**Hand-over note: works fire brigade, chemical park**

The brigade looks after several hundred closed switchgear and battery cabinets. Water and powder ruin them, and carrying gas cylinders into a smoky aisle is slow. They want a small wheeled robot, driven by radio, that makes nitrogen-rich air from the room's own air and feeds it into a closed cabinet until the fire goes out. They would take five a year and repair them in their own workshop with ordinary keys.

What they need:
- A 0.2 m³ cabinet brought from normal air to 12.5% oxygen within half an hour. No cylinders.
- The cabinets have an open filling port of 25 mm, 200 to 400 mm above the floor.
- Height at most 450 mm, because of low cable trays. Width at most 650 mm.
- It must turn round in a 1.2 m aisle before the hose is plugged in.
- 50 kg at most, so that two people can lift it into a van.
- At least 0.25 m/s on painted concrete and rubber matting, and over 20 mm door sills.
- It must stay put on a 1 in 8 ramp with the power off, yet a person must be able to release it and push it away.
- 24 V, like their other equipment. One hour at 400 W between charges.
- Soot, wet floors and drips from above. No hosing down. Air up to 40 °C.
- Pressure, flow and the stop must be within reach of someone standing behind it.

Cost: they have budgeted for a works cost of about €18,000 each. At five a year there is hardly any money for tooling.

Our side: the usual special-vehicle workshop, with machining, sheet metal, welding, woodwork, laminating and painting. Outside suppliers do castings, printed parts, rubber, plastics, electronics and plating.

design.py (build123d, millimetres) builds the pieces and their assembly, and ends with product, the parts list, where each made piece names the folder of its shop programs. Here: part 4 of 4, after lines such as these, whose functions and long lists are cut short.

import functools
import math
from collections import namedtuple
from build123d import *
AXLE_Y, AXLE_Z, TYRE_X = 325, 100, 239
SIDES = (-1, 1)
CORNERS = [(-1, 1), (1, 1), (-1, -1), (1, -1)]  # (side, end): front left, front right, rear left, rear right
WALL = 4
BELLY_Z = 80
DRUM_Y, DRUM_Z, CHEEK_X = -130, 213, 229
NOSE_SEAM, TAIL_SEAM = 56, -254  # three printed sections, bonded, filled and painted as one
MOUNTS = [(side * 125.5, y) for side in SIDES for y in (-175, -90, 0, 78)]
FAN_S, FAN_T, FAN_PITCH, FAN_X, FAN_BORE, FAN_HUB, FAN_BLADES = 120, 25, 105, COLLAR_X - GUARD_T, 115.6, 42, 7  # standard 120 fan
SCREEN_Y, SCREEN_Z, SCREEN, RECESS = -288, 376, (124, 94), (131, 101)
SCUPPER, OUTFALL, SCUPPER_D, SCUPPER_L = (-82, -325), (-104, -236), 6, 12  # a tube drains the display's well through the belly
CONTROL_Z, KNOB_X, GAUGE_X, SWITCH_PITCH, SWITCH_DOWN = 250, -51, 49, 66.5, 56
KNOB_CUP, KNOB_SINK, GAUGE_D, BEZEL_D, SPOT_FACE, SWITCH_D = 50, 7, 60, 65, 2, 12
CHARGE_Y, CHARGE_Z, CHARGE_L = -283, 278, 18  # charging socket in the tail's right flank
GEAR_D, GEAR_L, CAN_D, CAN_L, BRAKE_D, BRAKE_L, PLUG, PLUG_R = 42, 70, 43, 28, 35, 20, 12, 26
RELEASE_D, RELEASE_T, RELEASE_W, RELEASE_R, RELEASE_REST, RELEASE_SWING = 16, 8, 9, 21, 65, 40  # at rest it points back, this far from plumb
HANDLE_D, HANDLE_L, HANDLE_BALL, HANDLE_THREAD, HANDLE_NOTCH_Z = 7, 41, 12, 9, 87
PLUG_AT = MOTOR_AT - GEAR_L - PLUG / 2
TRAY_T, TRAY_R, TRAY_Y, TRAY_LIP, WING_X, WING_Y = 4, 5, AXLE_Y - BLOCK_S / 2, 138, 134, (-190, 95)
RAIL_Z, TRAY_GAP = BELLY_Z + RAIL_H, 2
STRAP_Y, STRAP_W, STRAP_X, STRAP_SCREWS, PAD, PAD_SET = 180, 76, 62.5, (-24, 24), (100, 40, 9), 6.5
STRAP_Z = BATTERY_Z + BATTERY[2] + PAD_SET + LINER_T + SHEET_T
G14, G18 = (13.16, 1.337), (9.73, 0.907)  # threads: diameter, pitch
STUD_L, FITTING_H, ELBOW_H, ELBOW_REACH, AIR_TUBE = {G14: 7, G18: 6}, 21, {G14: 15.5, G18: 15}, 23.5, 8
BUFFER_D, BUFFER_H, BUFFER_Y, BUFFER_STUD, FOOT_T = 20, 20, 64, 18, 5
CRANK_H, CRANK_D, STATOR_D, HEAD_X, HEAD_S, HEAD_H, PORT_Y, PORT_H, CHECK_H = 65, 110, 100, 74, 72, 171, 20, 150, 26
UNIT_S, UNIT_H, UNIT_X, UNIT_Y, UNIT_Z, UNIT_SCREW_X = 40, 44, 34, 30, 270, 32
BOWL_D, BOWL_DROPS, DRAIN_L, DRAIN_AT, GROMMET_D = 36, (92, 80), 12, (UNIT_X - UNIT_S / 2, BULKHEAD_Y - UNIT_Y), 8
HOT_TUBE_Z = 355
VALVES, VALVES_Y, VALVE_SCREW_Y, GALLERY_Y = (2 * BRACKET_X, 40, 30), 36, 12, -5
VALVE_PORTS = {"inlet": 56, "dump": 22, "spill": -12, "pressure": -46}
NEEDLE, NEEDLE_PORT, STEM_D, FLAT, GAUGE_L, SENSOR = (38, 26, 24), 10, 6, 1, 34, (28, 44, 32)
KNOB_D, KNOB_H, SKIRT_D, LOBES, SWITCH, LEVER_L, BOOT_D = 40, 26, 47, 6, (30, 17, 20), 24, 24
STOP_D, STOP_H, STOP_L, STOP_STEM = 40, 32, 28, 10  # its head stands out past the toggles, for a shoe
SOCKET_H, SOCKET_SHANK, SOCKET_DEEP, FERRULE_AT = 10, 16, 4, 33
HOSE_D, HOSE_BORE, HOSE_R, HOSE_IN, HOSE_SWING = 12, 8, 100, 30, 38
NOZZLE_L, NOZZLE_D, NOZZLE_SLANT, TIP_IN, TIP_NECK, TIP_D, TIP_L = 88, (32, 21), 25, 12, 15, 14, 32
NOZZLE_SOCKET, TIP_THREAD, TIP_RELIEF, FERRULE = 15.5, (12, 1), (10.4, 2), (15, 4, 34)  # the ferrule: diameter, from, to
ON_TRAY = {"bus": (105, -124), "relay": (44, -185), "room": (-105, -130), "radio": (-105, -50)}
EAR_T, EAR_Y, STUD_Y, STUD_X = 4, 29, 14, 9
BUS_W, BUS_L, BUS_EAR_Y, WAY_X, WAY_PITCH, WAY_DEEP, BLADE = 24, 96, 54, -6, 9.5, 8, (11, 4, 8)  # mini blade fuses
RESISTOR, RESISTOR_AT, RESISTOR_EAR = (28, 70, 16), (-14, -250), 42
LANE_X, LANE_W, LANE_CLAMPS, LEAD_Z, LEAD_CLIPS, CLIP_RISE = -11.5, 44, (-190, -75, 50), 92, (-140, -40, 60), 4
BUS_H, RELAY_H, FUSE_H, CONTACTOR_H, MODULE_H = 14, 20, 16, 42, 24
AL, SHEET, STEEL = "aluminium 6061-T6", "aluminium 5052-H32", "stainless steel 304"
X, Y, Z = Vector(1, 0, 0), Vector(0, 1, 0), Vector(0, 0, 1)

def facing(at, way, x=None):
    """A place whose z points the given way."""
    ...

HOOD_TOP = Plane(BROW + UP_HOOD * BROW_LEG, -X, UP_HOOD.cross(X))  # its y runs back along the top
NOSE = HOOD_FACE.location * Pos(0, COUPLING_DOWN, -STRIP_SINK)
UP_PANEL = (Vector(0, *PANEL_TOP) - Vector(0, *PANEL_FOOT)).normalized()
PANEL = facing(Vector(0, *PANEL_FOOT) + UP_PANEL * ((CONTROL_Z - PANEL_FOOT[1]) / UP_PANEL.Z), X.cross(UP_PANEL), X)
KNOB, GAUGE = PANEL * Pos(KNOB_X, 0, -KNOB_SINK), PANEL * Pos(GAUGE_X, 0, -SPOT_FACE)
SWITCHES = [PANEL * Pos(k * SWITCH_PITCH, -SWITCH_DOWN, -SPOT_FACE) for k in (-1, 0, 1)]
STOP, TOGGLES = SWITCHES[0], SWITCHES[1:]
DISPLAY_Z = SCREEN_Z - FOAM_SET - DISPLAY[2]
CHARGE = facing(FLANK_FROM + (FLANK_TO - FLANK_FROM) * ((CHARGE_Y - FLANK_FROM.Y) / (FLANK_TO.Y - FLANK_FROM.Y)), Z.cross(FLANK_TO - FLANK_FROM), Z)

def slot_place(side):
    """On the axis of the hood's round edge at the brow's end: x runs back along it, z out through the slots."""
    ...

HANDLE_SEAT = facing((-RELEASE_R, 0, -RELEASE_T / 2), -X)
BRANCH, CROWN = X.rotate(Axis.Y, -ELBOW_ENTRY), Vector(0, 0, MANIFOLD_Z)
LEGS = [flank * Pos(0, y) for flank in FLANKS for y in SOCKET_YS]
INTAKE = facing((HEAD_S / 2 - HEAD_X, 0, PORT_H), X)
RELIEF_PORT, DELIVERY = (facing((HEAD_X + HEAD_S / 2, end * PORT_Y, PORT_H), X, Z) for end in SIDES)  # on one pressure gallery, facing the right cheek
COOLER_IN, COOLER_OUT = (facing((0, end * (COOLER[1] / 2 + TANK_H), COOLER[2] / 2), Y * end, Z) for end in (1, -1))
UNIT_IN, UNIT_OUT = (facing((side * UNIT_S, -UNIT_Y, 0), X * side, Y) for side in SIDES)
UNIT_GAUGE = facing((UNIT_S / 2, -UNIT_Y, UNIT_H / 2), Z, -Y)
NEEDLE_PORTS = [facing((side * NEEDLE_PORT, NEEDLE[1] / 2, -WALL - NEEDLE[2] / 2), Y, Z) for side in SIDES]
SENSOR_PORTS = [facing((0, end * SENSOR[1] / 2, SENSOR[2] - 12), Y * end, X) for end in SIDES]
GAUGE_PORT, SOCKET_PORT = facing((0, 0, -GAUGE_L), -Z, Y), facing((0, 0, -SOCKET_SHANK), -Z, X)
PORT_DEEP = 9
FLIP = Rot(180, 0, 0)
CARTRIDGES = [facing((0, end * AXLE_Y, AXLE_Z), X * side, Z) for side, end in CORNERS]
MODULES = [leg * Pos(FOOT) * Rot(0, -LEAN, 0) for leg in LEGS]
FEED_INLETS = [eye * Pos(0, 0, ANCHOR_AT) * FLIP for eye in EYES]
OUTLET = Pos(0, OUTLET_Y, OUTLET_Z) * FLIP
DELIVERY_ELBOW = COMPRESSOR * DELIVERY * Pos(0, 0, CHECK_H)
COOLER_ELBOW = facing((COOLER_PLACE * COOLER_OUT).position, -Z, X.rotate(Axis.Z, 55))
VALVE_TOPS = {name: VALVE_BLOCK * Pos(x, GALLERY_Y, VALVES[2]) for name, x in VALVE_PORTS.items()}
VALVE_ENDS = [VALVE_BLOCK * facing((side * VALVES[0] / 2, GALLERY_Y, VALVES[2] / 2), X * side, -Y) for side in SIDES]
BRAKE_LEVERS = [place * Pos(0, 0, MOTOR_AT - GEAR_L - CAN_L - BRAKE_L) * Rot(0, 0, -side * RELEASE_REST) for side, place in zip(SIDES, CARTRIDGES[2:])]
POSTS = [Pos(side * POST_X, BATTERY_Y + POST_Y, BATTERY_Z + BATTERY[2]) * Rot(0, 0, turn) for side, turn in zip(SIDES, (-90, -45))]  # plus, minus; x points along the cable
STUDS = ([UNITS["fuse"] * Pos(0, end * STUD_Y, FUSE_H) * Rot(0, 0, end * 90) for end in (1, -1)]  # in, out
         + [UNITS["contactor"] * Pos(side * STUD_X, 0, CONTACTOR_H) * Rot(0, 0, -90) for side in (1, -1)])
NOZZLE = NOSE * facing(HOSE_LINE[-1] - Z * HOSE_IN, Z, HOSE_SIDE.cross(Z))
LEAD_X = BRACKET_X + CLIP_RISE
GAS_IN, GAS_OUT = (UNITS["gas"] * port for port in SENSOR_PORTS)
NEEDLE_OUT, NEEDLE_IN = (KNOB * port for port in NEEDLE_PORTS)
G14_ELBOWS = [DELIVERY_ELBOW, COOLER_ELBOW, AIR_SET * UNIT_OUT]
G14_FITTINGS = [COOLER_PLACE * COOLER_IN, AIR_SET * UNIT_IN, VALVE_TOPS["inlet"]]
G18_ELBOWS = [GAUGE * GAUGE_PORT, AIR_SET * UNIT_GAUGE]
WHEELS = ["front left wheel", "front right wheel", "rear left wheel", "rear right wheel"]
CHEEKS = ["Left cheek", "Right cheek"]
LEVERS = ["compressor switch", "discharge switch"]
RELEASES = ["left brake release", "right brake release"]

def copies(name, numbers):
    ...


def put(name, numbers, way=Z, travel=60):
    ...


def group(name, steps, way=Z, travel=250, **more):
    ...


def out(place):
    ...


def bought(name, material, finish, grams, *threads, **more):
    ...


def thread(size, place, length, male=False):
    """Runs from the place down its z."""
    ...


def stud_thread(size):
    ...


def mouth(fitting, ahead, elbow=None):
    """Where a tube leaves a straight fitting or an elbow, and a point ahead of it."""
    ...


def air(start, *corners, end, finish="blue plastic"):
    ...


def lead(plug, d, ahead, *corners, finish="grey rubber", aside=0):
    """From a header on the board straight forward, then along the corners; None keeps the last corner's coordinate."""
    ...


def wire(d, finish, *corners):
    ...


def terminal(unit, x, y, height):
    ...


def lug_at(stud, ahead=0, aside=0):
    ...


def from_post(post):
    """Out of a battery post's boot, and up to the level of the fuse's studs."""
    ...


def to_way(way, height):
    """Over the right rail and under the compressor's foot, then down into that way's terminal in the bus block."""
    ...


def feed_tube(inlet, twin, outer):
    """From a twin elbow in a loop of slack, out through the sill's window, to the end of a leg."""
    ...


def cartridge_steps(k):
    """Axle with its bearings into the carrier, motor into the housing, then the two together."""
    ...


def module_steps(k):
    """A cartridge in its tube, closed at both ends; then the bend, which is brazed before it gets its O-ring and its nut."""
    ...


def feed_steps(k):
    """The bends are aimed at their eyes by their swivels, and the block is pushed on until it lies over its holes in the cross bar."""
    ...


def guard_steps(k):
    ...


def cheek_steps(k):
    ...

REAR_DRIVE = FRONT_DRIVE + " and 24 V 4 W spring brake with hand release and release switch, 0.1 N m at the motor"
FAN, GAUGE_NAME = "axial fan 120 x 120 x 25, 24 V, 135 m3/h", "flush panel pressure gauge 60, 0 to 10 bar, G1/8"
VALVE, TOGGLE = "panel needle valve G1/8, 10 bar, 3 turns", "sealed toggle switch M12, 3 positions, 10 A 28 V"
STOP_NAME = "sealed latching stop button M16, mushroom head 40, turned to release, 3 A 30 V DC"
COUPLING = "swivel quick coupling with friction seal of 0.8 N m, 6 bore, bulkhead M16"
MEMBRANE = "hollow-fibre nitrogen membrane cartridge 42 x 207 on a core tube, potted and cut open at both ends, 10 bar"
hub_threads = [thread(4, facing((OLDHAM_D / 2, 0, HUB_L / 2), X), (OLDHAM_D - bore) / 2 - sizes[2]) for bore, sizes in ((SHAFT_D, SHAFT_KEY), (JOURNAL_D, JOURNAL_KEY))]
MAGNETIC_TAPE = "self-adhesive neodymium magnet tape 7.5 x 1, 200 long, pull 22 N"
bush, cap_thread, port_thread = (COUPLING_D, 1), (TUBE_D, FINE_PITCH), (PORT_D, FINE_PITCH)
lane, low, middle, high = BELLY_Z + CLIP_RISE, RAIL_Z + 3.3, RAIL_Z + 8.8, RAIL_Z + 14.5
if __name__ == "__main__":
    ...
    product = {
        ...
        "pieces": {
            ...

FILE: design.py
            "Brake lever": bought(REAR_DRIVE, "zinc steel", "blackened steel", 20, thread(5, HANDLE_SEAT, HANDLE_THREAD + 2)),
            "Brake handle": bought("screw-in release handle M5 x 41 with ball 12", "mild steel S235", "blackened steel", 19, thread(5, Pos(), HANDLE_THREAD, True)),
            "Motor hub": bought("Oldham coupling hub 34, bore 12 with keyway, 16 N m rated, 32 peak", "steel C45", "blackened steel", 83, hub_threads[0]),
            "Axle hub": bought("Oldham coupling hub 34, bore 14 with keyway, 16 N m rated, 32 peak", "steel C45", "blackened steel", 78, hub_threads[1]),
            "Coupling disc": bought("Oldham coupling disc 34, through bore", "acetal (POM)", "black plastic", 6.7),
            "Coupling key": bought("parallel key DIN6885 B 5 x 5 x 12, steel C45", "steel C45", "bright steel", 2.4),
            "Bearing inner ring": {"bought": "BEARING 6004"},
            "Bearing outer ring": {"bought": "BEARING 6004"},
            "Shaft circlip": bought("shaft circlip DIN 471 20 x 1.2, groove 19 x 1.3", "spring steel", "blackened steel", 1.3, flexible=True),
            "Bore circlip": bought("bore circlip DIN 472 42 x 1.75, groove 44.5 x 1.85", "spring steel", "blackened steel", 5.4, flexible=True),
            "Lip seal": bought("rotary shaft seal 25 x 42 x 7, type A, nbr", "rubber NBR", "black rubber", 13),
            "Key": bought("parallel key DIN6885 A 6 x 6 x 14, steel C45", "steel C45", "bright steel", 3.6),

            "Fibre bundle": bought(MEMBRANE, "polyimide and epoxy", "#c9972c plastic", 141),
            "Cartridge core": bought(MEMBRANE, AL, "aluminium", 15),
            "Cartridge O-ring": {"bought": "ORING 38x2.5", "material": "rubber NBR"},
            "Swivel O-ring": {"bought": "ORING 11x1.5", "material": "rubber NBR"},
            "Snap ring": bought("round wire snap ring DIN 7993 A14, on a shaft 14, wire 1", "stainless spring steel 301", "stainless steel", 0.25, flexible=True),
            "Anchor circlip": bought("shaft circlip DIN 471 25 x 1.2, groove 23.9 x 1.3", "stainless spring steel 301", "stainless steel", 1.9, flexible=True),
            "Compressor": bought("oil-free twin rocking-piston compressor 24 V 250 W, 33 L/min at 6 bar, with thermistor and thermal cut-out", "aluminium", "aluminium", 6000,
                                 *[thread(G14, port, PORT_DEEP) for port in (INTAKE, RELIEF_PORT, DELIVERY)]),
            "Buffer": bought("rubber buffer mount 20 x 20 M6, two studs 18 mm", "zinc steel and natural gum", "black", 23,
                             *[thread(6, Pos(0, 0, z), BUFFER_STUD, True) for z in (0, BUFFER_H + BUFFER_STUD)]),
            "Grommet": bought("push-in rubber grommet for an 8 mm hole, 8 x 5, 4 mm panel", "rubber", "black rubber", 0.6, flexible=True),
            "Intake filter": bought("intake filter and silencer G1/4", "PA6", "black plastic", 35, stud_thread(G14)),
            "Check valve": bought("check valve G1/4, male to female, 10 bar, 150 C", "brass", "nickel", 36, stud_thread(G14), thread(G14, Pos(0, 0, CHECK_H), PORT_DEEP)),
            "Cooler": bought("finned aftercooler 120 x 134 x 27, G1/4, 16 bar, 150 C, for 100 L/min", "aluminium", "black paint", 320,  # 6 W/K in the fan's draught
                             *[thread(G14, port, PORT_DEEP) for port in (COOLER_IN, COOLER_OUT)]),
            "Air set": bought("water separator and 0.01 um filter set G1/4, 10 bar, 60 C, with automatic drain and gauge port", "aluminium", "light grey paint", 430,
                              *[thread(G14, port, PORT_DEEP) for port in (UNIT_IN, UNIT_OUT)], thread(G18, UNIT_GAUGE, PORT_DEEP),
                              *[thread(5, facing((side * UNIT_SCREW_X, 0, 0), Y), 11) for side in SIDES]),
            "Spill valve": bought("back-pressure regulator G1/4, set to 6 bar, 60 L/min, with silenced vent", "aluminium", "aluminium", 120, stud_thread(G14)),
            "Dump valve": bought("screw-in exhaust valve G1/4, coil 24 V 3 W, open at rest", "brass", "black plastic", 110, stud_thread(G14)),
            "Relief valve": bought("relief valve G1/4, 7.5 bar", "brass", "brass", 40, stud_thread(G14)),
            "Pressure sensor": bought("pressure sensor G1/4, 0 to 10 bar, 5 V", STEEL, "stainless steel", 55, stud_thread(G14)),
            "Inlet fitting": bought("push-in pneumatic fitting G1/4, 8 mm tube, straight, 10 bar, 150 C", "brass", "nickel", 23, stud_thread(G14)),
            "Small fitting": bought("push-in pneumatic fitting G1/8, 8 mm tube, straight, 10 bar", "brass", "brass", 17, stud_thread(G18)),
            "Large elbow": bought("push-in elbow G1/4, 8 mm tube, swivelling, 10 bar, 150 C", "brass", "nickel", 22, stud_thread(G14)),
            "Twin elbow": bought("push-in double branch elbow G1/4, two 8 mm tubes, swivelling, 10 bar", "brass and PBT", "nickel", 34, stud_thread(G14)),
            **dict.fromkeys(("Gauge elbow", "Feed elbow"), bought("push-in elbow G1/8, 8 mm tube, swivelling, 10 bar", "brass", "nickel", 15, stud_thread(G18))),
            "Needle valve": bought(VALVE, "brass", "nickel", 170, thread(bush, Pos(0, 0, 7), 7 + WALL, True), *[thread(G18, port, PORT_DEEP) for port in NEEDLE_PORTS]),
            "Valve stem": bought(VALVE, STEEL, "stainless steel", 7),
            "Flow knob": bought("six-lobed knob 40 with skirt, for a 6 mm D shaft", "PA6", "black plastic", 30),
            "Gauge": bought(GAUGE_NAME, STEEL, "chrome", 110, thread((GAUGE_D, 1), Pos(0, 0, -WALL), 12, True), thread(G18, GAUGE_PORT, PORT_DEEP)),
            "Gauge dial": bought(GAUGE_NAME, "glass", "#dfe2ea paint", 15),
            "Gauge ring": bought("gauge clamp ring M60 x 1", "aluminium", "aluminium", 11, thread((GAUGE_D, 1), Pos(0, 0, 5), 5)),
            "Nose socket": bought(COUPLING, "aluminium", "#3d8fd0 anodised", 15, thread(bush, Pos(), SOCKET_SHANK, True), thread(G18, SOCKET_PORT, PORT_DEEP)),
            "Hose plug": bought(COUPLING, "aluminium", "#3d8fd0 anodised", 15),
            "Hose": bought("shape-holding composite tube 12 x 8, bent by hand", "aluminium and polyethylene", "#d9d9dc plastic", 40),
            "Hose fitting": bought("press fitting for composite tube 12 x 8, G1/8 male, with barbed insert", "brass", "nickel", 24,
                                   thread(G18, Pos(0, 0, FERRULE[2]) * FLIP, STUD_L[G18], True)),
            "Panel nut": bought("panel nut M16 x 1", "brass", "nickel", 4, thread(bush, Pos(0, 0, 4), 4)),
            "Slot mesh": bought("woven wire mesh 0.6, strip 276 x 16", STEEL, "black paint", 6),
            "Strip tape": bought(MAGNETIC_TAPE, "bonded neodymium", "black plastic", 8),
            "Hood tape": bought(MAGNETIC_TAPE, "bonded neodymium", "black plastic", 8),
            "Loop washer": bought("large or penny washer ISO7093 M6, 18 x 1.6, zinc steel", "mild steel", "zinc steel", 2.8),

            "Battery": bought("LiFePO4 battery 25.6 V 20 Ah, 60 A, with protection board and thermistor", "ABS", "dark grey plastic", 4500),
            "Fuse": bought("bolt-down fuse 40 A 58 V in its holder", "PA6", "black plastic", 45),
            "Contactor": bought("DC contactor 50 A, coil 24 V 4 W", "PA6", "black plastic", 130),
            "Bus block": bought("finger-safe distribution block, 3 poles, 10 terminals, 60 A, 4 ways with mini blade fuses of 3, 10, 15 and 25 A", "PA6", "black plastic", 85),
            "Braking resistor": bought("aluminium-clad braking resistor 5.6 ohm, 100 W on a heat sink, with lead", "aluminium", "aluminium", 70),
            "Post boot": bought("insulating terminal boot for an M6 battery post", "rubber EPDM", "black rubber", 2.5),
            "Stud boot": bought("insulating terminal boot for an M5 stud, two cables", "rubber EPDM", "black rubber", 1.6),
            "Compressor relay": bought("power relay 30 A, coil 24 V 2 W", "PA6", "black plastic", 50),
            "Charge socket": bought("panel charging socket M16, 2 pins, 7 A, fused", "zinc", "nickel", 14, thread(bush, Pos(), 10, True), thread(bush, Pos(0, 0, 8), 6, True)),
            "Socket cap": bought("sealing cap M16 x 1 for a panel socket", "PA6", "white plastic", 1.2, thread(bush, Pos(0, 0, 8.6), 6.6)),
            "Room oxygen sensor": bought("oxygen sensor module 0 to 25%, 5 V", "ABS", "white plastic", 25),
            "Gas sensor": bought("oxygen and flow sensor 0 to 30 L/min, 5 V, G1/8", "aluminium", "aluminium", 90, *[thread(G18, port, PORT_DEEP) for port in SENSOR_PORTS]),
            "Radio receiver": bought("radio receiver 2.4 GHz, 5 V, serial output", "ABS", "black plastic", 20),
            "Display": bought("serial display module 5.7 inch, 5 V 2 W", "glass", "#2b3138 plastic", 260),
            "Switch": bought(TOGGLE, "PA6", "black plastic", 26, thread((SWITCH_D, 0.75), Pos(0, 0, 8), 8 + WALL, True)),
            "Switch lever": bought(TOGGLE, "brass", "black paint", 3),
            "Lever cap": bought("ball cap 13 for a 4 mm toggle lever", "PA6", "black plastic", 1.5),
            "Switch nut": bought("dress nut M12 x 0.75 with flange", "brass", "black paint", 12, thread((SWITCH_D, 0.75), Pos(0, 0, 8), 8)),
            "Stop button": bought(STOP_NAME, "PA6", "#f2c300 plastic", 25, thread(bush, Pos(), 12, True)),
            "Stop head": bought(STOP_NAME, "PA6", "#c8201e plastic", 15),
            "Cable clamp": bought("self-adhesive flat cable clamp 44 x 6", "PA6", "black plastic", 1.4),
            "Cable clip": bought("self-adhesive cable clip 6", "PA6", "black plastic", 0.4),
            "Fan frame": bought(FAN, "PBT-GF30", "black plastic", 102),
            "Fan rotor": bought(FAN, "PBT-GF30", "black plastic", 70),

            # Every screw that goes into metal is set in medium threadlocker; "joins" lists that for the hub screws only
            **{name: {"bought": size} for size, names in {
                "ISO4762 M3x8": ["Board screw"], "ISO4762 M4x10": ["Frame screw", "Ear screw", "Cooler screw"], "ISO4762 M4x12": ["Motor screw"], "ISO4762 M4x16": ["Pod screw"],
                "ISO4762 M4x35": ["Fan screw"], "ISO4762 M5x12": ["Foot screw", "Air set screw"], "ISO4762 M5x16": ["Feed screw", "Knee screw"], "ISO4762 M5x20": ["Carrier screw"],
                "ISO4762 M5x40": ["Valve block screw"], "ISO7040 M6": ["Compressor nut"], "ISO4762 M6x14": ["Lip screw", "Plate screw", "Loop screw"],
                "ISO4762 M6x20": ["Flange screw", "Knee bolt"], "ISO7380 M3x8": ["Hood screw"],
                "ISO7380 M5x12": ["Shell screw", "Rail screw"], "ISO7380 M5x16": ["Lid screw", "Cheek screw"], "ISO7380 M5x35": ["Bar screw"],
                "ISO4026 M4x8": ["Hub set screw"], "INSERT M3x6": ["Hood insert"], "ISO2338 4x12": ["Dowel"], "INSERT M4x8": ["Fan insert", "Frame insert", "Cooler insert"],
                "INSERT M5x8": ["Shell insert", "Cheek insert"], "CLINCH M4": ["Clinch nut"], "STANDOFF M3x10": ["Standoff"]}.items() for name in names},
            "Hub screw": {"bought": "ISO4762 M8x20", "finish": "#3d8fd0 paint"},  # holds the wheel on; the key carries the torque
        },
        "bodies": {
            "chassis": [],
            **{wheel: [f"{'Front' if k < 3 else 'Rear'} motor shaft-{(k - 1) % 2 + 1}", *copies("Hub set screw", [2 * k - 1, 2 * k]), *copies("Bearing inner ring", [2 * k - 1, 2 * k]),
                       *[f"{name}-{k}" for name in ("Motor hub", "Coupling disc", "Axle hub", "Coupling key", "Stub axle", "Inner spacer", "Shaft circlip", "Key", "Rim", "Rim cover", "Tyre",
                                                    "Hub washer", "Hub screw")]]
               for k, wheel in enumerate(WHEELS, 1)},
            "hose": ["Hose plug-1", "Hose-1", "Hose fitting-1", "Nozzle-1", "Nozzle tip-1"],
            "flow knob": ["Valve stem-1", "Flow knob-1"],
            "main switch": ["Stop head-1"],
            **{lever: [f"Switch lever-{k}", f"Lever cap-{k}"] for k, lever in enumerate(LEVERS, 1)},
            **{release: [f"Brake lever-{k}", f"Brake handle-{k}"] for k, release in enumerate(RELEASES, 1)},
        },
        "joins": [
            *[[f"{name}-1", "Drum shell-1", "glue"] for name in ("Nose shell", "Tail shell")],
            *[[name, "Drum shell-1", "glue"] for name in copies("Dowel", 4)],
            *[[name, "Nose shell-1", "glue"] for name in ["Hood gasket-1", *copies("Slot mesh", 2)]], *[[name, "Hood lid-1", "glue"] for name in copies("Hood tape", 2)],
            *[join for k in (1, 2) for join in ([f"Strip tape-{k}", "Hood strip-1", "glue"], [f"Strip tape-{k}", f"Hood tape-{k}", "magnet"], [f"Grille-{k}", f"{CHEEKS[k - 1]}-1", "glue"])],
            *[[name, "Nose shell-1" if y > NOSE_SEAM else "Drum shell-1", "press"] for name, (x, y) in zip(copies("Shell insert", 8), MOUNTS)],
            *[[name, f"{CHEEKS[n > 4]}-1", "press"] for n, name in enumerate(copies("Fan insert", 8), 1)],
            *[[name, f"{CHEEKS[n > 2]}-1", "press"] for n, name in enumerate(copies("Cheek insert", 4), 1)], *[[name, "Nose shell-1", "press"] for name in copies("Hood insert", 8)],
            *[[name, "Tail shell-1", "press"] for name in copies("Frame insert", 4)], *[[name, "Drum shell-1", "press"] for name in copies("Cooler insert", 2)],
            *[[name, sheet, "press"] for name, sheet in zip(copies("Clinch nut", 16), ["Tray-1"] * 10 + ["Battery strap-1"] * 6)],
            *[[name, "Board panel-1", "press"] for name in copies("Standoff", 4)],
            ["Flow knob-1", "Valve stem-1", "press"], *[[f"Lever cap-{k}", f"Switch lever-{k}", "press"] for k in (1, 2)],  # pushed on, as sold; their grip ribs are left out
            ["Gauge dial-1", "Gauge-1", "glue"],  # window, dial and pointer, sealed in under the bezel as sold
            ["Hose plug-1", "Hose-1", "crimp"], ["Hose fitting-1", "Hose-1", "crimp"],
            *[[name, unit, "press"] for name, unit in zip(copies("Post boot", 2) + copies("Stud boot", 4), ["Battery-1"] * 2 + ["Fuse-1"] * 2 + ["Contactor-1"] * 2)],
            ["Strap liner-1", "Battery strap-1", "glue"], ["Battery pad-1", "Strap liner-1", "glue"], ["Display gasket-1", "Tail shell-1", "glue"], ["Grommet-1", "Tray-1", "snap"],
            *[[name, "Tray-1", "glue"] for name in copies("Cable clamp", 3)],
            *[[name, f"Rail-{1 + (n > 3)}", "glue"] for n, name in enumerate(copies("Cable clip", 6), 1)],
            *[join for k in range(1, 5) for join in (
                [f"Tyre-{k}", f"Rim-{k}", "glue"], [f"Rim cover-{k}", f"Rim-{k}", "glue"], [f"Hub screw-{k}", f"Stub axle-{k}", "glue"],
                [f"Mouth seal-{k}", f"Bearing carrier-{k}", "press"],
                [f"Lip seal-{k}", f"Bearing carrier-{k}", "press"],  # its rubber jacket is sold 0.3 over size, and drawn as fitted
                *[[f"Bearing inner ring-{n}", f"Stub axle-{k}", "press"] for n in (2 * k - 1, 2 * k)],
                *[[f"{end}-{k}", f"Lower bend-{k}", "solder"] for end in ("Swivel stem", "Pipe anchor")], [f"Nipple-{k}", f"Elbow-{k}", "solder"],  # silver-brazed with a torch
                [f"Elbow-{k}", "Manifold-1", "weld"],  # TIG, purged
                [f"Cartridge core-{k}", f"Fibre bundle-{k}", "glue"],  # potted in epoxy, as sold
                [f"Deflector-{k}", f"Module cap-{2 * k - 1}", "glue"], *[[f"{name}-{k}", f"Feed block-{(k + 1) // 2}", "glue"] for name in ("Pipe ring", "Pipe bush")],
                [f"Pipe bush-{k}", f"Lower bend-{k}", "press"])],
            *[[name, "Manifold-1", "weld"] for name in copies("Manifold plug", 2)], ["Outlet boss-1", "Manifold-1", "solder"],  # silver-brazed too
        ],

        "joints": [
            *[{"name": wheel, "type": "hinge", "on": "chassis", "moves": wheel, "at": [side * TYRE_X, end * AXLE_Y, AXLE_Z], "axis": [-1, 0, 0]}
              for wheel, (side, end) in zip(WHEELS, CORNERS)],
            {"name": "hose swivel", "type": "hinge", "on": "chassis", "moves": "hose", "at": NOSE.position, "axis": -out(NOSE), "holds_by": ["Nose socket-1", "Hose plug-1"]},
            {"name": "flow knob", "type": "hinge", "on": "chassis", "moves": "flow knob", "at": KNOB.position, "axis": out(KNOB), "range": [0, 1080],
             "holds_by": ["Needle valve-1", "Valve stem-1"]},
            {"name": "main switch", "type": "hinge", "on": "chassis", "moves": "main switch", "at": STOP.position, "axis": out(STOP), "range": [0, 45],
             "holds_by": ["Stop button-1", "Stop head-1"]},
            *[{"name": lever, "type": "hinge", "on": "chassis", "moves": lever, "at": place.position, "axis": [-1, 0, 0], "range": [-15, 15],
               "holds_by": [f"Switch-{k}", f"Switch lever-{k}"]} for k, (lever, place) in enumerate(zip(LEVERS, TOGGLES), 1)],
            *[{"name": release, "type": "hinge", "on": "chassis", "moves": release, "at": place.position, "axis": [1, 0, 0], "range": [0, RELEASE_SWING],
               "holds_by": [f"Rear motor-{k}", f"Brake lever-{k}"]} for k, (release, place) in enumerate(zip(RELEASES, BRAKE_LEVERS), 1)],
        ],
        "drives": [{"joint": wheel, "by": [f"{kind} gearbox-{n}", f"{kind} motor shaft-{n}"], "rated": 13, "peak": 20, "speed": 185, "brake": kind == "Rear"}
                   for wheel, (kind, n) in zip(WHEELS, [(kind, n) for kind in ("Front", "Rear") for n in (1, 2)])],
        "rolls": {"along": [0, 1, 0], "wheels": [[wheel, f"Tyre-{k}"] for k, wheel in enumerate(WHEELS, 1)]},
        "tools": [{"on": "Nozzle tip-1", "at": (NOZZLE * Pos(0, 0, NOZZLE_L + TIP_L)).position, "payload_kg": 0}],
        # Rails: battery 25.6 V through the 40 A fuse, by 10 mm2 wire, to the contactor and the bus block's live bar; each thinner wire leaves that block by its own blade fuse
        #   logic, 25.6 V, 1.5 A: live bar, 3 A fuse, 1.5 mm2, main switch; it feeds contactor, relay, brakes, dump valve, fans and the 5 V converter
        #   charge, 29.2 V, 7 A: live bar, 10 A fuse, 1.5 mm2, socket
        #   5 V, 1 A: controller, display, Hall sensors, gas sensors and receiver
        #   drive, 25.6 V, 30 A at most: contactor, drive bar; 25 A fuse and 4 mm2 to the four three-phase drivers (5 A each); 15 A fuse and 4 mm2 to relay and compressor (10 A)
        # Pushed with the power off, the motors give 58 V at 1 m/s. A chopper (Q6) that lives on the drive rail itself switches the braking resistor on at 31.5 V and off
        #   at 30.4, under the suppressor's 33.3; its 5.5 A hold back 440 N, more than the tyres pass. It needs no battery.
        # Each brake's release switch has an input of its own: while one is open the contactor stays off, and the display says which.
        # The main switch is the stop: pushed in, it drops contactor and relay, closes the brakes and lets the dump valve open.
        # The compressor switch asks for the relay, and the discharge switch shuts the dump valve, so that the air goes to the modules; the compressor starts unloaded.
        # Each wheel's lead carries three phases (drivers U3 to U6) and the Hall sensors, the rear ones also the brake (Q1) and its switch; contactor Q2, relay Q3, dump valve Q4, fans Q5.
        # Pressure, room oxygen, thermistor and battery voltage go to analogue inputs, gas sensor to I2C, display and receiver to the two serial ports.
        # Air: compressor, cooler, separator, filter, valve block, modules. The spill valve holds 6 bar by letting off what the modules don't take; gauge and sensor see
        #   the compressor's pressure, the controller drops the relay at 7 bar, and the relief valve at 7.5 is the last guard. The hot tube is PTFE, the others polyamide.
        # Tubes and leads are fitted in the shell before it is lowered, and their free ends are joined afterwards: to the gas sensor through the hood's window; to air set,
        #   board and bus block through the right cheek. The four feed tubes come with the arch, and are pushed into the twin elbows through the cheeks.
        # The leads of fans and wheel motors have a loop of slack, so that a cheek or a cartridge comes out before it is unplugged; they are drawn short
        "cables": [
            air(mouth(DELIVERY_ELBOW, HOT_TUBE_Z - DELIVERY_ELBOW.position.Z - ELBOW_REACH, G14),
                end=mouth(G14_FITTINGS[0], HOT_TUBE_Z - G14_FITTINGS[0].position.Z - FITTING_H), finish="white plastic"),
            air(mouth(COOLER_ELBOW, 80, G14), end=mouth(G14_FITTINGS[1], 35)),
            air(mouth(G14_ELBOWS[2], 40, G14), end=mouth(VALVE_TOPS["inlet"], 60)),
            *[feed_tube(inlet, VALVE_ENDS[k < 2], k in (1, 2)) for k, inlet in enumerate(FEED_INLETS)],
            air(mouth(G18_ELBOWS[1], 14, G18), (GAUGE_X, -115, 328), (GAUGE_X, -215, 328), end=mouth(G18_ELBOWS[0], 48, G18)),
            air(mouth(OUTLET, 42), (-20, -90, 327), (-41, -200, 327), end=mouth(NEEDLE_IN, 48), finish="black plastic"),
            air(mouth(NEEDLE_OUT, 62), (-45, -110, 341), (-36, -40, 336), (-42, 60, 305), end=mouth(GAS_IN, 30)),
            air(mouth(GAS_OUT, 40), end=mouth(NOSE * SOCKET_PORT, 20)),
            wire(4, "black plastic", (*DRAIN_AT, UNIT_Z - BOWL_DROPS[0] - DRAIN_L), (None, None, BELLY_Z - TRAY_T - 2)),  # condensate drips out under the tray
            wire(SCUPPER_D, "black plastic", (*SCUPPER, SCREEN_Z), (None, None, 348), (-90, -275, 318), (None, None, 205), (*OUTFALL, 150), (None, None, BELLY_Z - 10)),  # bonded in at both ends

            wire(6, "red rubber", *from_post(POSTS[0]), lug_at(STUDS[0])),
            wire(6, "red rubber", lug_at(STUDS[1], 0, 3), lug_at(STUDS[1], 50, 3), lug_at(STUDS[2], 50 + STUD_Y), lug_at(STUDS[2])),
            wire(6, "red rubber", lug_at(STUDS[1], 0, -3), (None, 72, None), (None, None, lane + 8), (None, 40, None), (30, -20, None), (36, -52, None), (None, -78, middle), *to_way("live feed", middle)),
            wire(6, "red rubber", lug_at(STUDS[3]), (None, 72, None), (8, None, 200), (36, None, 160), (None, None, lane + 8), (48, -20, None), (None, -50, middle), *to_way("drive feed", middle)),
            wire(6, "black rubber", *from_post(POSTS[1]), (None, 72, None), (52, None, lane + 16), (None, 40, None), (24, -24, None), (None, -60, middle), *to_way("battery return", middle)),
            wire(4, "red rubber", terminal("relay", STUD_X, STUD_Y, RELAY_H), (None, -120, None), *to_way("compressor", low)),
            wire(4, "red rubber", terminal("relay", -STUD_X, STUD_Y, RELAY_H), (8, None, high), (None, DRUM_Y, None), (None, None, 140)),
            wire(4, "black rubber", (-4, DRUM_Y, 140), (None, None, low), *to_way("compressor return", low)),
            *[wire(3, finish, (CHARGE * Pos(k, 0, -CHARGE_L)).position, (CHARGE * Pos(k, 0, -CHARGE_L - 16)).position, (None, k - 235, 285 + k),
                   (ON_TRAY["bus"][0] + WAY_X, k - 222, 230), (None, None, high + 7 + k), *to_way(way, high + 7 + k)[::2])
              for way, k, finish in (("charge", 2, "red rubber"), ("charge return", -2, "black rubber"))],

            *[lead("supply", d, 28, (None, None, high), *to_way(way, high), finish=finish, aside=aside)
              for way, d, aside, finish in (("board return", 4, -6, "black rubber"), ("logic", 3, 0, "red rubber"), ("wheels", 4, 6, "red rubber"))],
            lead("braking resistor", 5, 20, (None, None, BELLY_Z + RESISTOR[2] / 2), (None, RESISTOR_AT[1] + RESISTOR[0] / 2, None), finish="white rubber"),
            *[lead(f"rear {name} drive", 6, 23, (None, None, 266), (side * 15, -284, None), (None, None, 166), (side * PLUG_AT, -AXLE_Y, None), (None, None, AXLE_Z + PLUG_R),
                   finish="black rubber") for side, name in zip(SIDES, ("left", "right"))],
            *[lead(f"front {name} drive", 6, 21, (side * LEAD_X, None, 128), (None, None, LEAD_Z), (None, 232, None), (None, None, 162), (side * 62, 280, None),
                   (side * PLUG_AT, AXLE_Y, None), (None, None, AXLE_Z + PLUG_R), finish="black rubber") for side, name in zip(SIDES, ("left", "right"))],
            *[lead(f"{name} fan", 4, 22, (side * (FAN_X - FAN_T / 2), -206, DRUM_Z + 34), (None, None, DRUM_Z), (None, DRUM_Y - FAN_S / 2, None)) for side, name in zip(SIDES, ("left", "right"))],
            lead("display", 4, 40, (None, None, 296), (0, SCREEN_Y, 320), (None, None, DISPLAY_Z - 1.5)),
            *[lead("switches", 3, 30, (None, None, 250), (None, -262, None), (None, None, 196), (place * Pos(0, 0, -deep - 14)).position,
                   (place * Pos(0, 0, -deep)).position) for place, deep in ((STOP, STOP_L), (SWITCHES[2], WALL + SWITCH[2]))],
            lead("switches", 3, 30, (None, None, 250), (0, -278, None), (SWITCHES[1] * Pos(0, 0, -WALL - SWITCH[2] - 30)).position, (SWITCHES[1] * Pos(0, 0, -WALL - SWITCH[2])).position),
            lead("room oxygen", 3, 31, (-88, None, None), (None, None, 110), (None, -182, None), (ON_TRAY["room"][0], -168, 98), (None, ON_TRAY["room"][1] - SENSOR[1] / 2, None)),
            lead("radio", 3, 38, (-88, None, None), (None, None, 118), (None, -178, None), (-110, -160, 111), (None, -102, None), (ON_TRAY["radio"][0], -86, 98),
                 (None, ON_TRAY["radio"][1] - SENSOR[1] / 2, None)),
            lead("relay", 3, 22, (None, None, 112), terminal("relay", -STUD_X, -STUD_Y, RELAY_H)),
            lead("contactor", 3, 16, (6, None, lane), (None, 66, None), (24, None, STRAP_Z + 25), (None, STRAP_Y - SENSOR[1] / 2, None)),
            lead("thermistor", 3, 30, (None, None, 190), (None, DRUM_Y - STATOR_D / 2, None)),
            lead("dump valve", 3, 18, (None, None, lane), (None, 63, None), (VALVE_PORTS["dump"], None, 170), (None, VALVES_Y + GALLERY_Y + 13, None)),
            lead("pressure", 4, 18, (None, None, lane), (None, 66, None), (VALVE_PORTS["pressure"], None, 212), (None, VALVES_Y + GALLERY_Y, None), (None, None, RAIL_Z + VALVES[2] + 50)),
            lead("gas", 4, 18, (None, None, lane), (None, 76, None), (-54, None, STRAP_Z + 8), (None, STRAP_Y - SENSOR[1] / 2, None)),
        ],
        "order": [
            put("Tray", 1), put("Clinch nut", 10, -Z, 20), put("Rail", 2), put("Rail screw", 8, -Z, 30), *guard_steps(1), *guard_steps(2),
            put("Cable clamp", 3), put("Cable clip", [1, 2, 3], -X, 20), put("Cable clip", [4, 5, 6], X, 20), put("Grommet", 1, Z, 20),
            {"put": ["Bus block-1", "Compressor relay-1", "Room oxygen sensor-1", "Radio receiver-1", "Braking resistor-1"], "from": Z, "travel": 60}, put("Ear screw", 10),
            *group("board", [put("Board panel", 1), put("Standoff", 4, -Y, 20), put("Control board", 1, Y), put("Board screw", 4, Y, 20)]), put("Foot screw", [1, 2], Z, 160),
            put("Buffer", 4),
            *group("compressor", [put("Compressor", 1), {"put": ["Intake filter-1"], "path": [X * 10, Z * 60]}]), put("Compressor nut", 4, Z, 180),
            *group("valves", [put("Valve block", 1), put("Twin elbow", [1], -X, 20), put("Twin elbow", [2], X, 20),
                              {"put": ["Inlet fitting-3", "Dump valve-1", "Spill valve-1", "Pressure sensor-1"], "from": Z, "travel": 20}]), put("Valve block screw", 2),
            *group("bulkhead", [put("Bulkhead", 1), put("Air set", 1, -Y), put("Air set screw", 2, Y, 30), put("Inlet fitting", [2], -X, 20), put("Large elbow", [3], X, 20),
                                put("Gauge elbow", [2], Z, 20)]),
            put("Foot screw", [3, 4], Z, 200),
            *group("strap", [put("Battery strap", 1), put("Clinch nut", range(11, 17), -Z, 20), put("Strap liner", 1, -Z, 160), put("Battery pad", 1, -Z, 160),
                             {"put": ["Fuse-1", "Gas sensor-1", "Contactor-1"], "from": Z, "travel": 20}, put("Ear screw", range(11, 17)), put("Stud boot", 4, Z, 20),
                             put("Small fitting", [1], -Y, 20), put("Small fitting", [2], Y, 20)], Z, 170), put("Foot screw", range(5, 9), Z, 200),
            *group("shell", [
                put("Drum shell", 1), put("Dowel", [1, 2], Y, 20), put("Dowel", [3, 4], -Y, 20), put("Nose shell", 1, Y, 30), put("Tail shell", 1, -Y, 30), put("Shell insert", 8, -Z, 30),
                put("Cooler insert", 2, -X, 20), put("Charge socket", 1, out(CHARGE), 30), put("Panel nut", [3], -out(CHARGE), 20), put("Socket cap", 1, out(CHARGE), 20),
                *[{"put": [f"Slot mesh-{k}"], "path": [-out(slot_place(side)) * 25, -Z * 320]} for k, side in enumerate(SIDES, 1)],
                put("Hood insert", 8, HOOD_TOP.z_dir, 20), put("Hood gasket", 1, HOOD_TOP.z_dir, 20),
                put("Nose socket", 1, out(NOSE), 30), put("Panel nut", [2], -out(NOSE), 20), put("Small fitting", [5], -out(NOSE), 20),
                *[{"put": names, "path": [-Z * 14, Y * 130, -Z * 330]} for names in (copies("Frame insert", 4), ["Display gasket-1"], ["Display-1"], ["Display frame-1"], copies("Frame screw", 4))],
                {"group": "needle valve", "steps": [{"put": ["Needle valve-1", "Valve stem-1"]}, put("Small fitting", [3, 4], UP_PANEL, 20)]},
                {"put": ["@needle valve"], "path": [-out(PANEL) * 120, -Z * 260]}, put("Panel nut", [1], out(PANEL), 40), put("Flow knob", 1, out(PANEL), 40),
                {"put": ["Gauge-1", "Gauge dial-1"], "from": out(PANEL), "travel": 50}, put("Gauge ring", 1, -out(PANEL), 40), put("Gauge elbow", 1, -out(PANEL), 20),
                *[{"put": [f"Switch-{k}", f"Switch lever-{k}"], "path": [-out(PANEL) * 120, -Z * 200]} for k in (1, 2)], put("Switch nut", 2, out(PANEL), 40),
                put("Lever cap", 2, out(PANEL), 40), {"put": ["Stop button-1", "Stop head-1"], "from": out(PANEL), "travel": 50}, put("Panel nut", [4], -out(PANEL), 30)], Z, 320),
            put("Shell screw", 8, -Z, 30), put("Relief valve", 1, X, 90), put("Check valve", 1, X, 90), put("Large elbow", [1], X, 90),
            *[step for k in range(1, 5) for step in cartridge_steps(k)], put("Brake handle", 2, out(BRAKE_LEVERS[0] * HANDLE_SEAT), 60),
            put("Cross bar", 1, X, 400), put("Bar screw", 4, -Z, 50),
            *group("arch", [
                put("Manifold", 1), put("Manifold plug", [1], -Y, 20), put("Manifold plug", [2], Y, 20), put("Outlet boss", 1, -Z, 20),
                *[put("Elbow", [k], (LEGS[k - 1] * Pos(BRANCH)).position - LEGS[k - 1].position, 30) for k in range(1, 5)],
                *[put("Nipple", [k], -out(MODULES[k - 1]), 30) for k in range(1, 5)], put("Small fitting", [6], -Z, 20),
                *[step for k in range(1, 5) for step in module_steps(k)], *feed_steps(1), *feed_steps(2)], path=[Z * 22, Y * 25, Z * 330]),
            put("Feed screw", 4, -Z, 40),
            *group("cooler", [put("Cooler", 1), put("Inlet fitting", [1], Z, 20), put("Large elbow", [2], -Z, 20)], -X, 60), put("Cooler screw", 2, -X, 30),
            *[step for k, place in enumerate(CARTRIDGES, 1) for step in (
                *group(f"wheel {k}", [put("Rim", [k]), put("Rim cover", [k], -out(place), 20), put("Tyre", [k], out(place), 120)], out(place), 80),
                put("Hub washer", [k], out(place)), put("Hub screw", [k], out(place)))],
            # What is opened in service goes on last; the robot stands on trestles for the battery.
            put("Battery", 1, -Z, 200), put("Battery lid", 1, -Z, 40), put("Lid screw", 4, -Z, 30), put("Post boot", 2, Z, 70), *cheek_steps(1), *cheek_steps(2),
            *group("lid", [put("Hood lid", 1), put("Hood tape", 2, HOOD_TOP.z_dir, 10)], HOOD_TOP.z_dir, 20), put("Hood screw", 8, HOOD_TOP.z_dir, 20),
            *group("strip", [put("Hood strip", 1), put("Strip tape", 2, -HOOD_TOP.z_dir, 10)], path=[HOOD_TOP.z_dir * 1.2, out(NOSE) * 80]),
            *group("hose", [put("Hose", 1), put("Hose plug", 1, -out(NOSE), 30), *[put(name, 1, out(NOZZLE)) for name in ("Hose fitting", "Nozzle", "Nozzle tip")]], out(NOSE), 30),
        ],
        "show": [
            {"move": {"main switch": 45, "hose swivel": 90 + HOSE_SWING}, "seconds": 1.2},
            {"move": {"roll": 650}, "seconds": 2.2},
            {"move": {"compressor switch": 15, "discharge switch": 15, "flow knob": 720}, "seconds": 1.2},
            {"move": {"hose swivel": 200}, "seconds": 0.8},
            {"move": {"hose swivel": 70}, "seconds": 1.2},
        ],
        "spec": {"size": [None, None, 450], "grams": 50000, "volts": 24, "watts": 400, "run_hours": 1,
                 "flows": [*[{"of": "air", "bar": 6, "in": (inlet * Pos(0, 0, -10)).position, "out": (OUTLET * Pos(0, 0, -10)).position, "bore": 3} for inlet in FEED_INLETS],
                           {"of": "air", "bar": 0.1, "in": (NOSE * Pos(0, 0, -SOCKET_DEEP - 1)).position, "out": (NOZZLE * Pos(0, 0, NOZZLE_L + TIP_L / 2)).position, "bore": 5}]},
    }
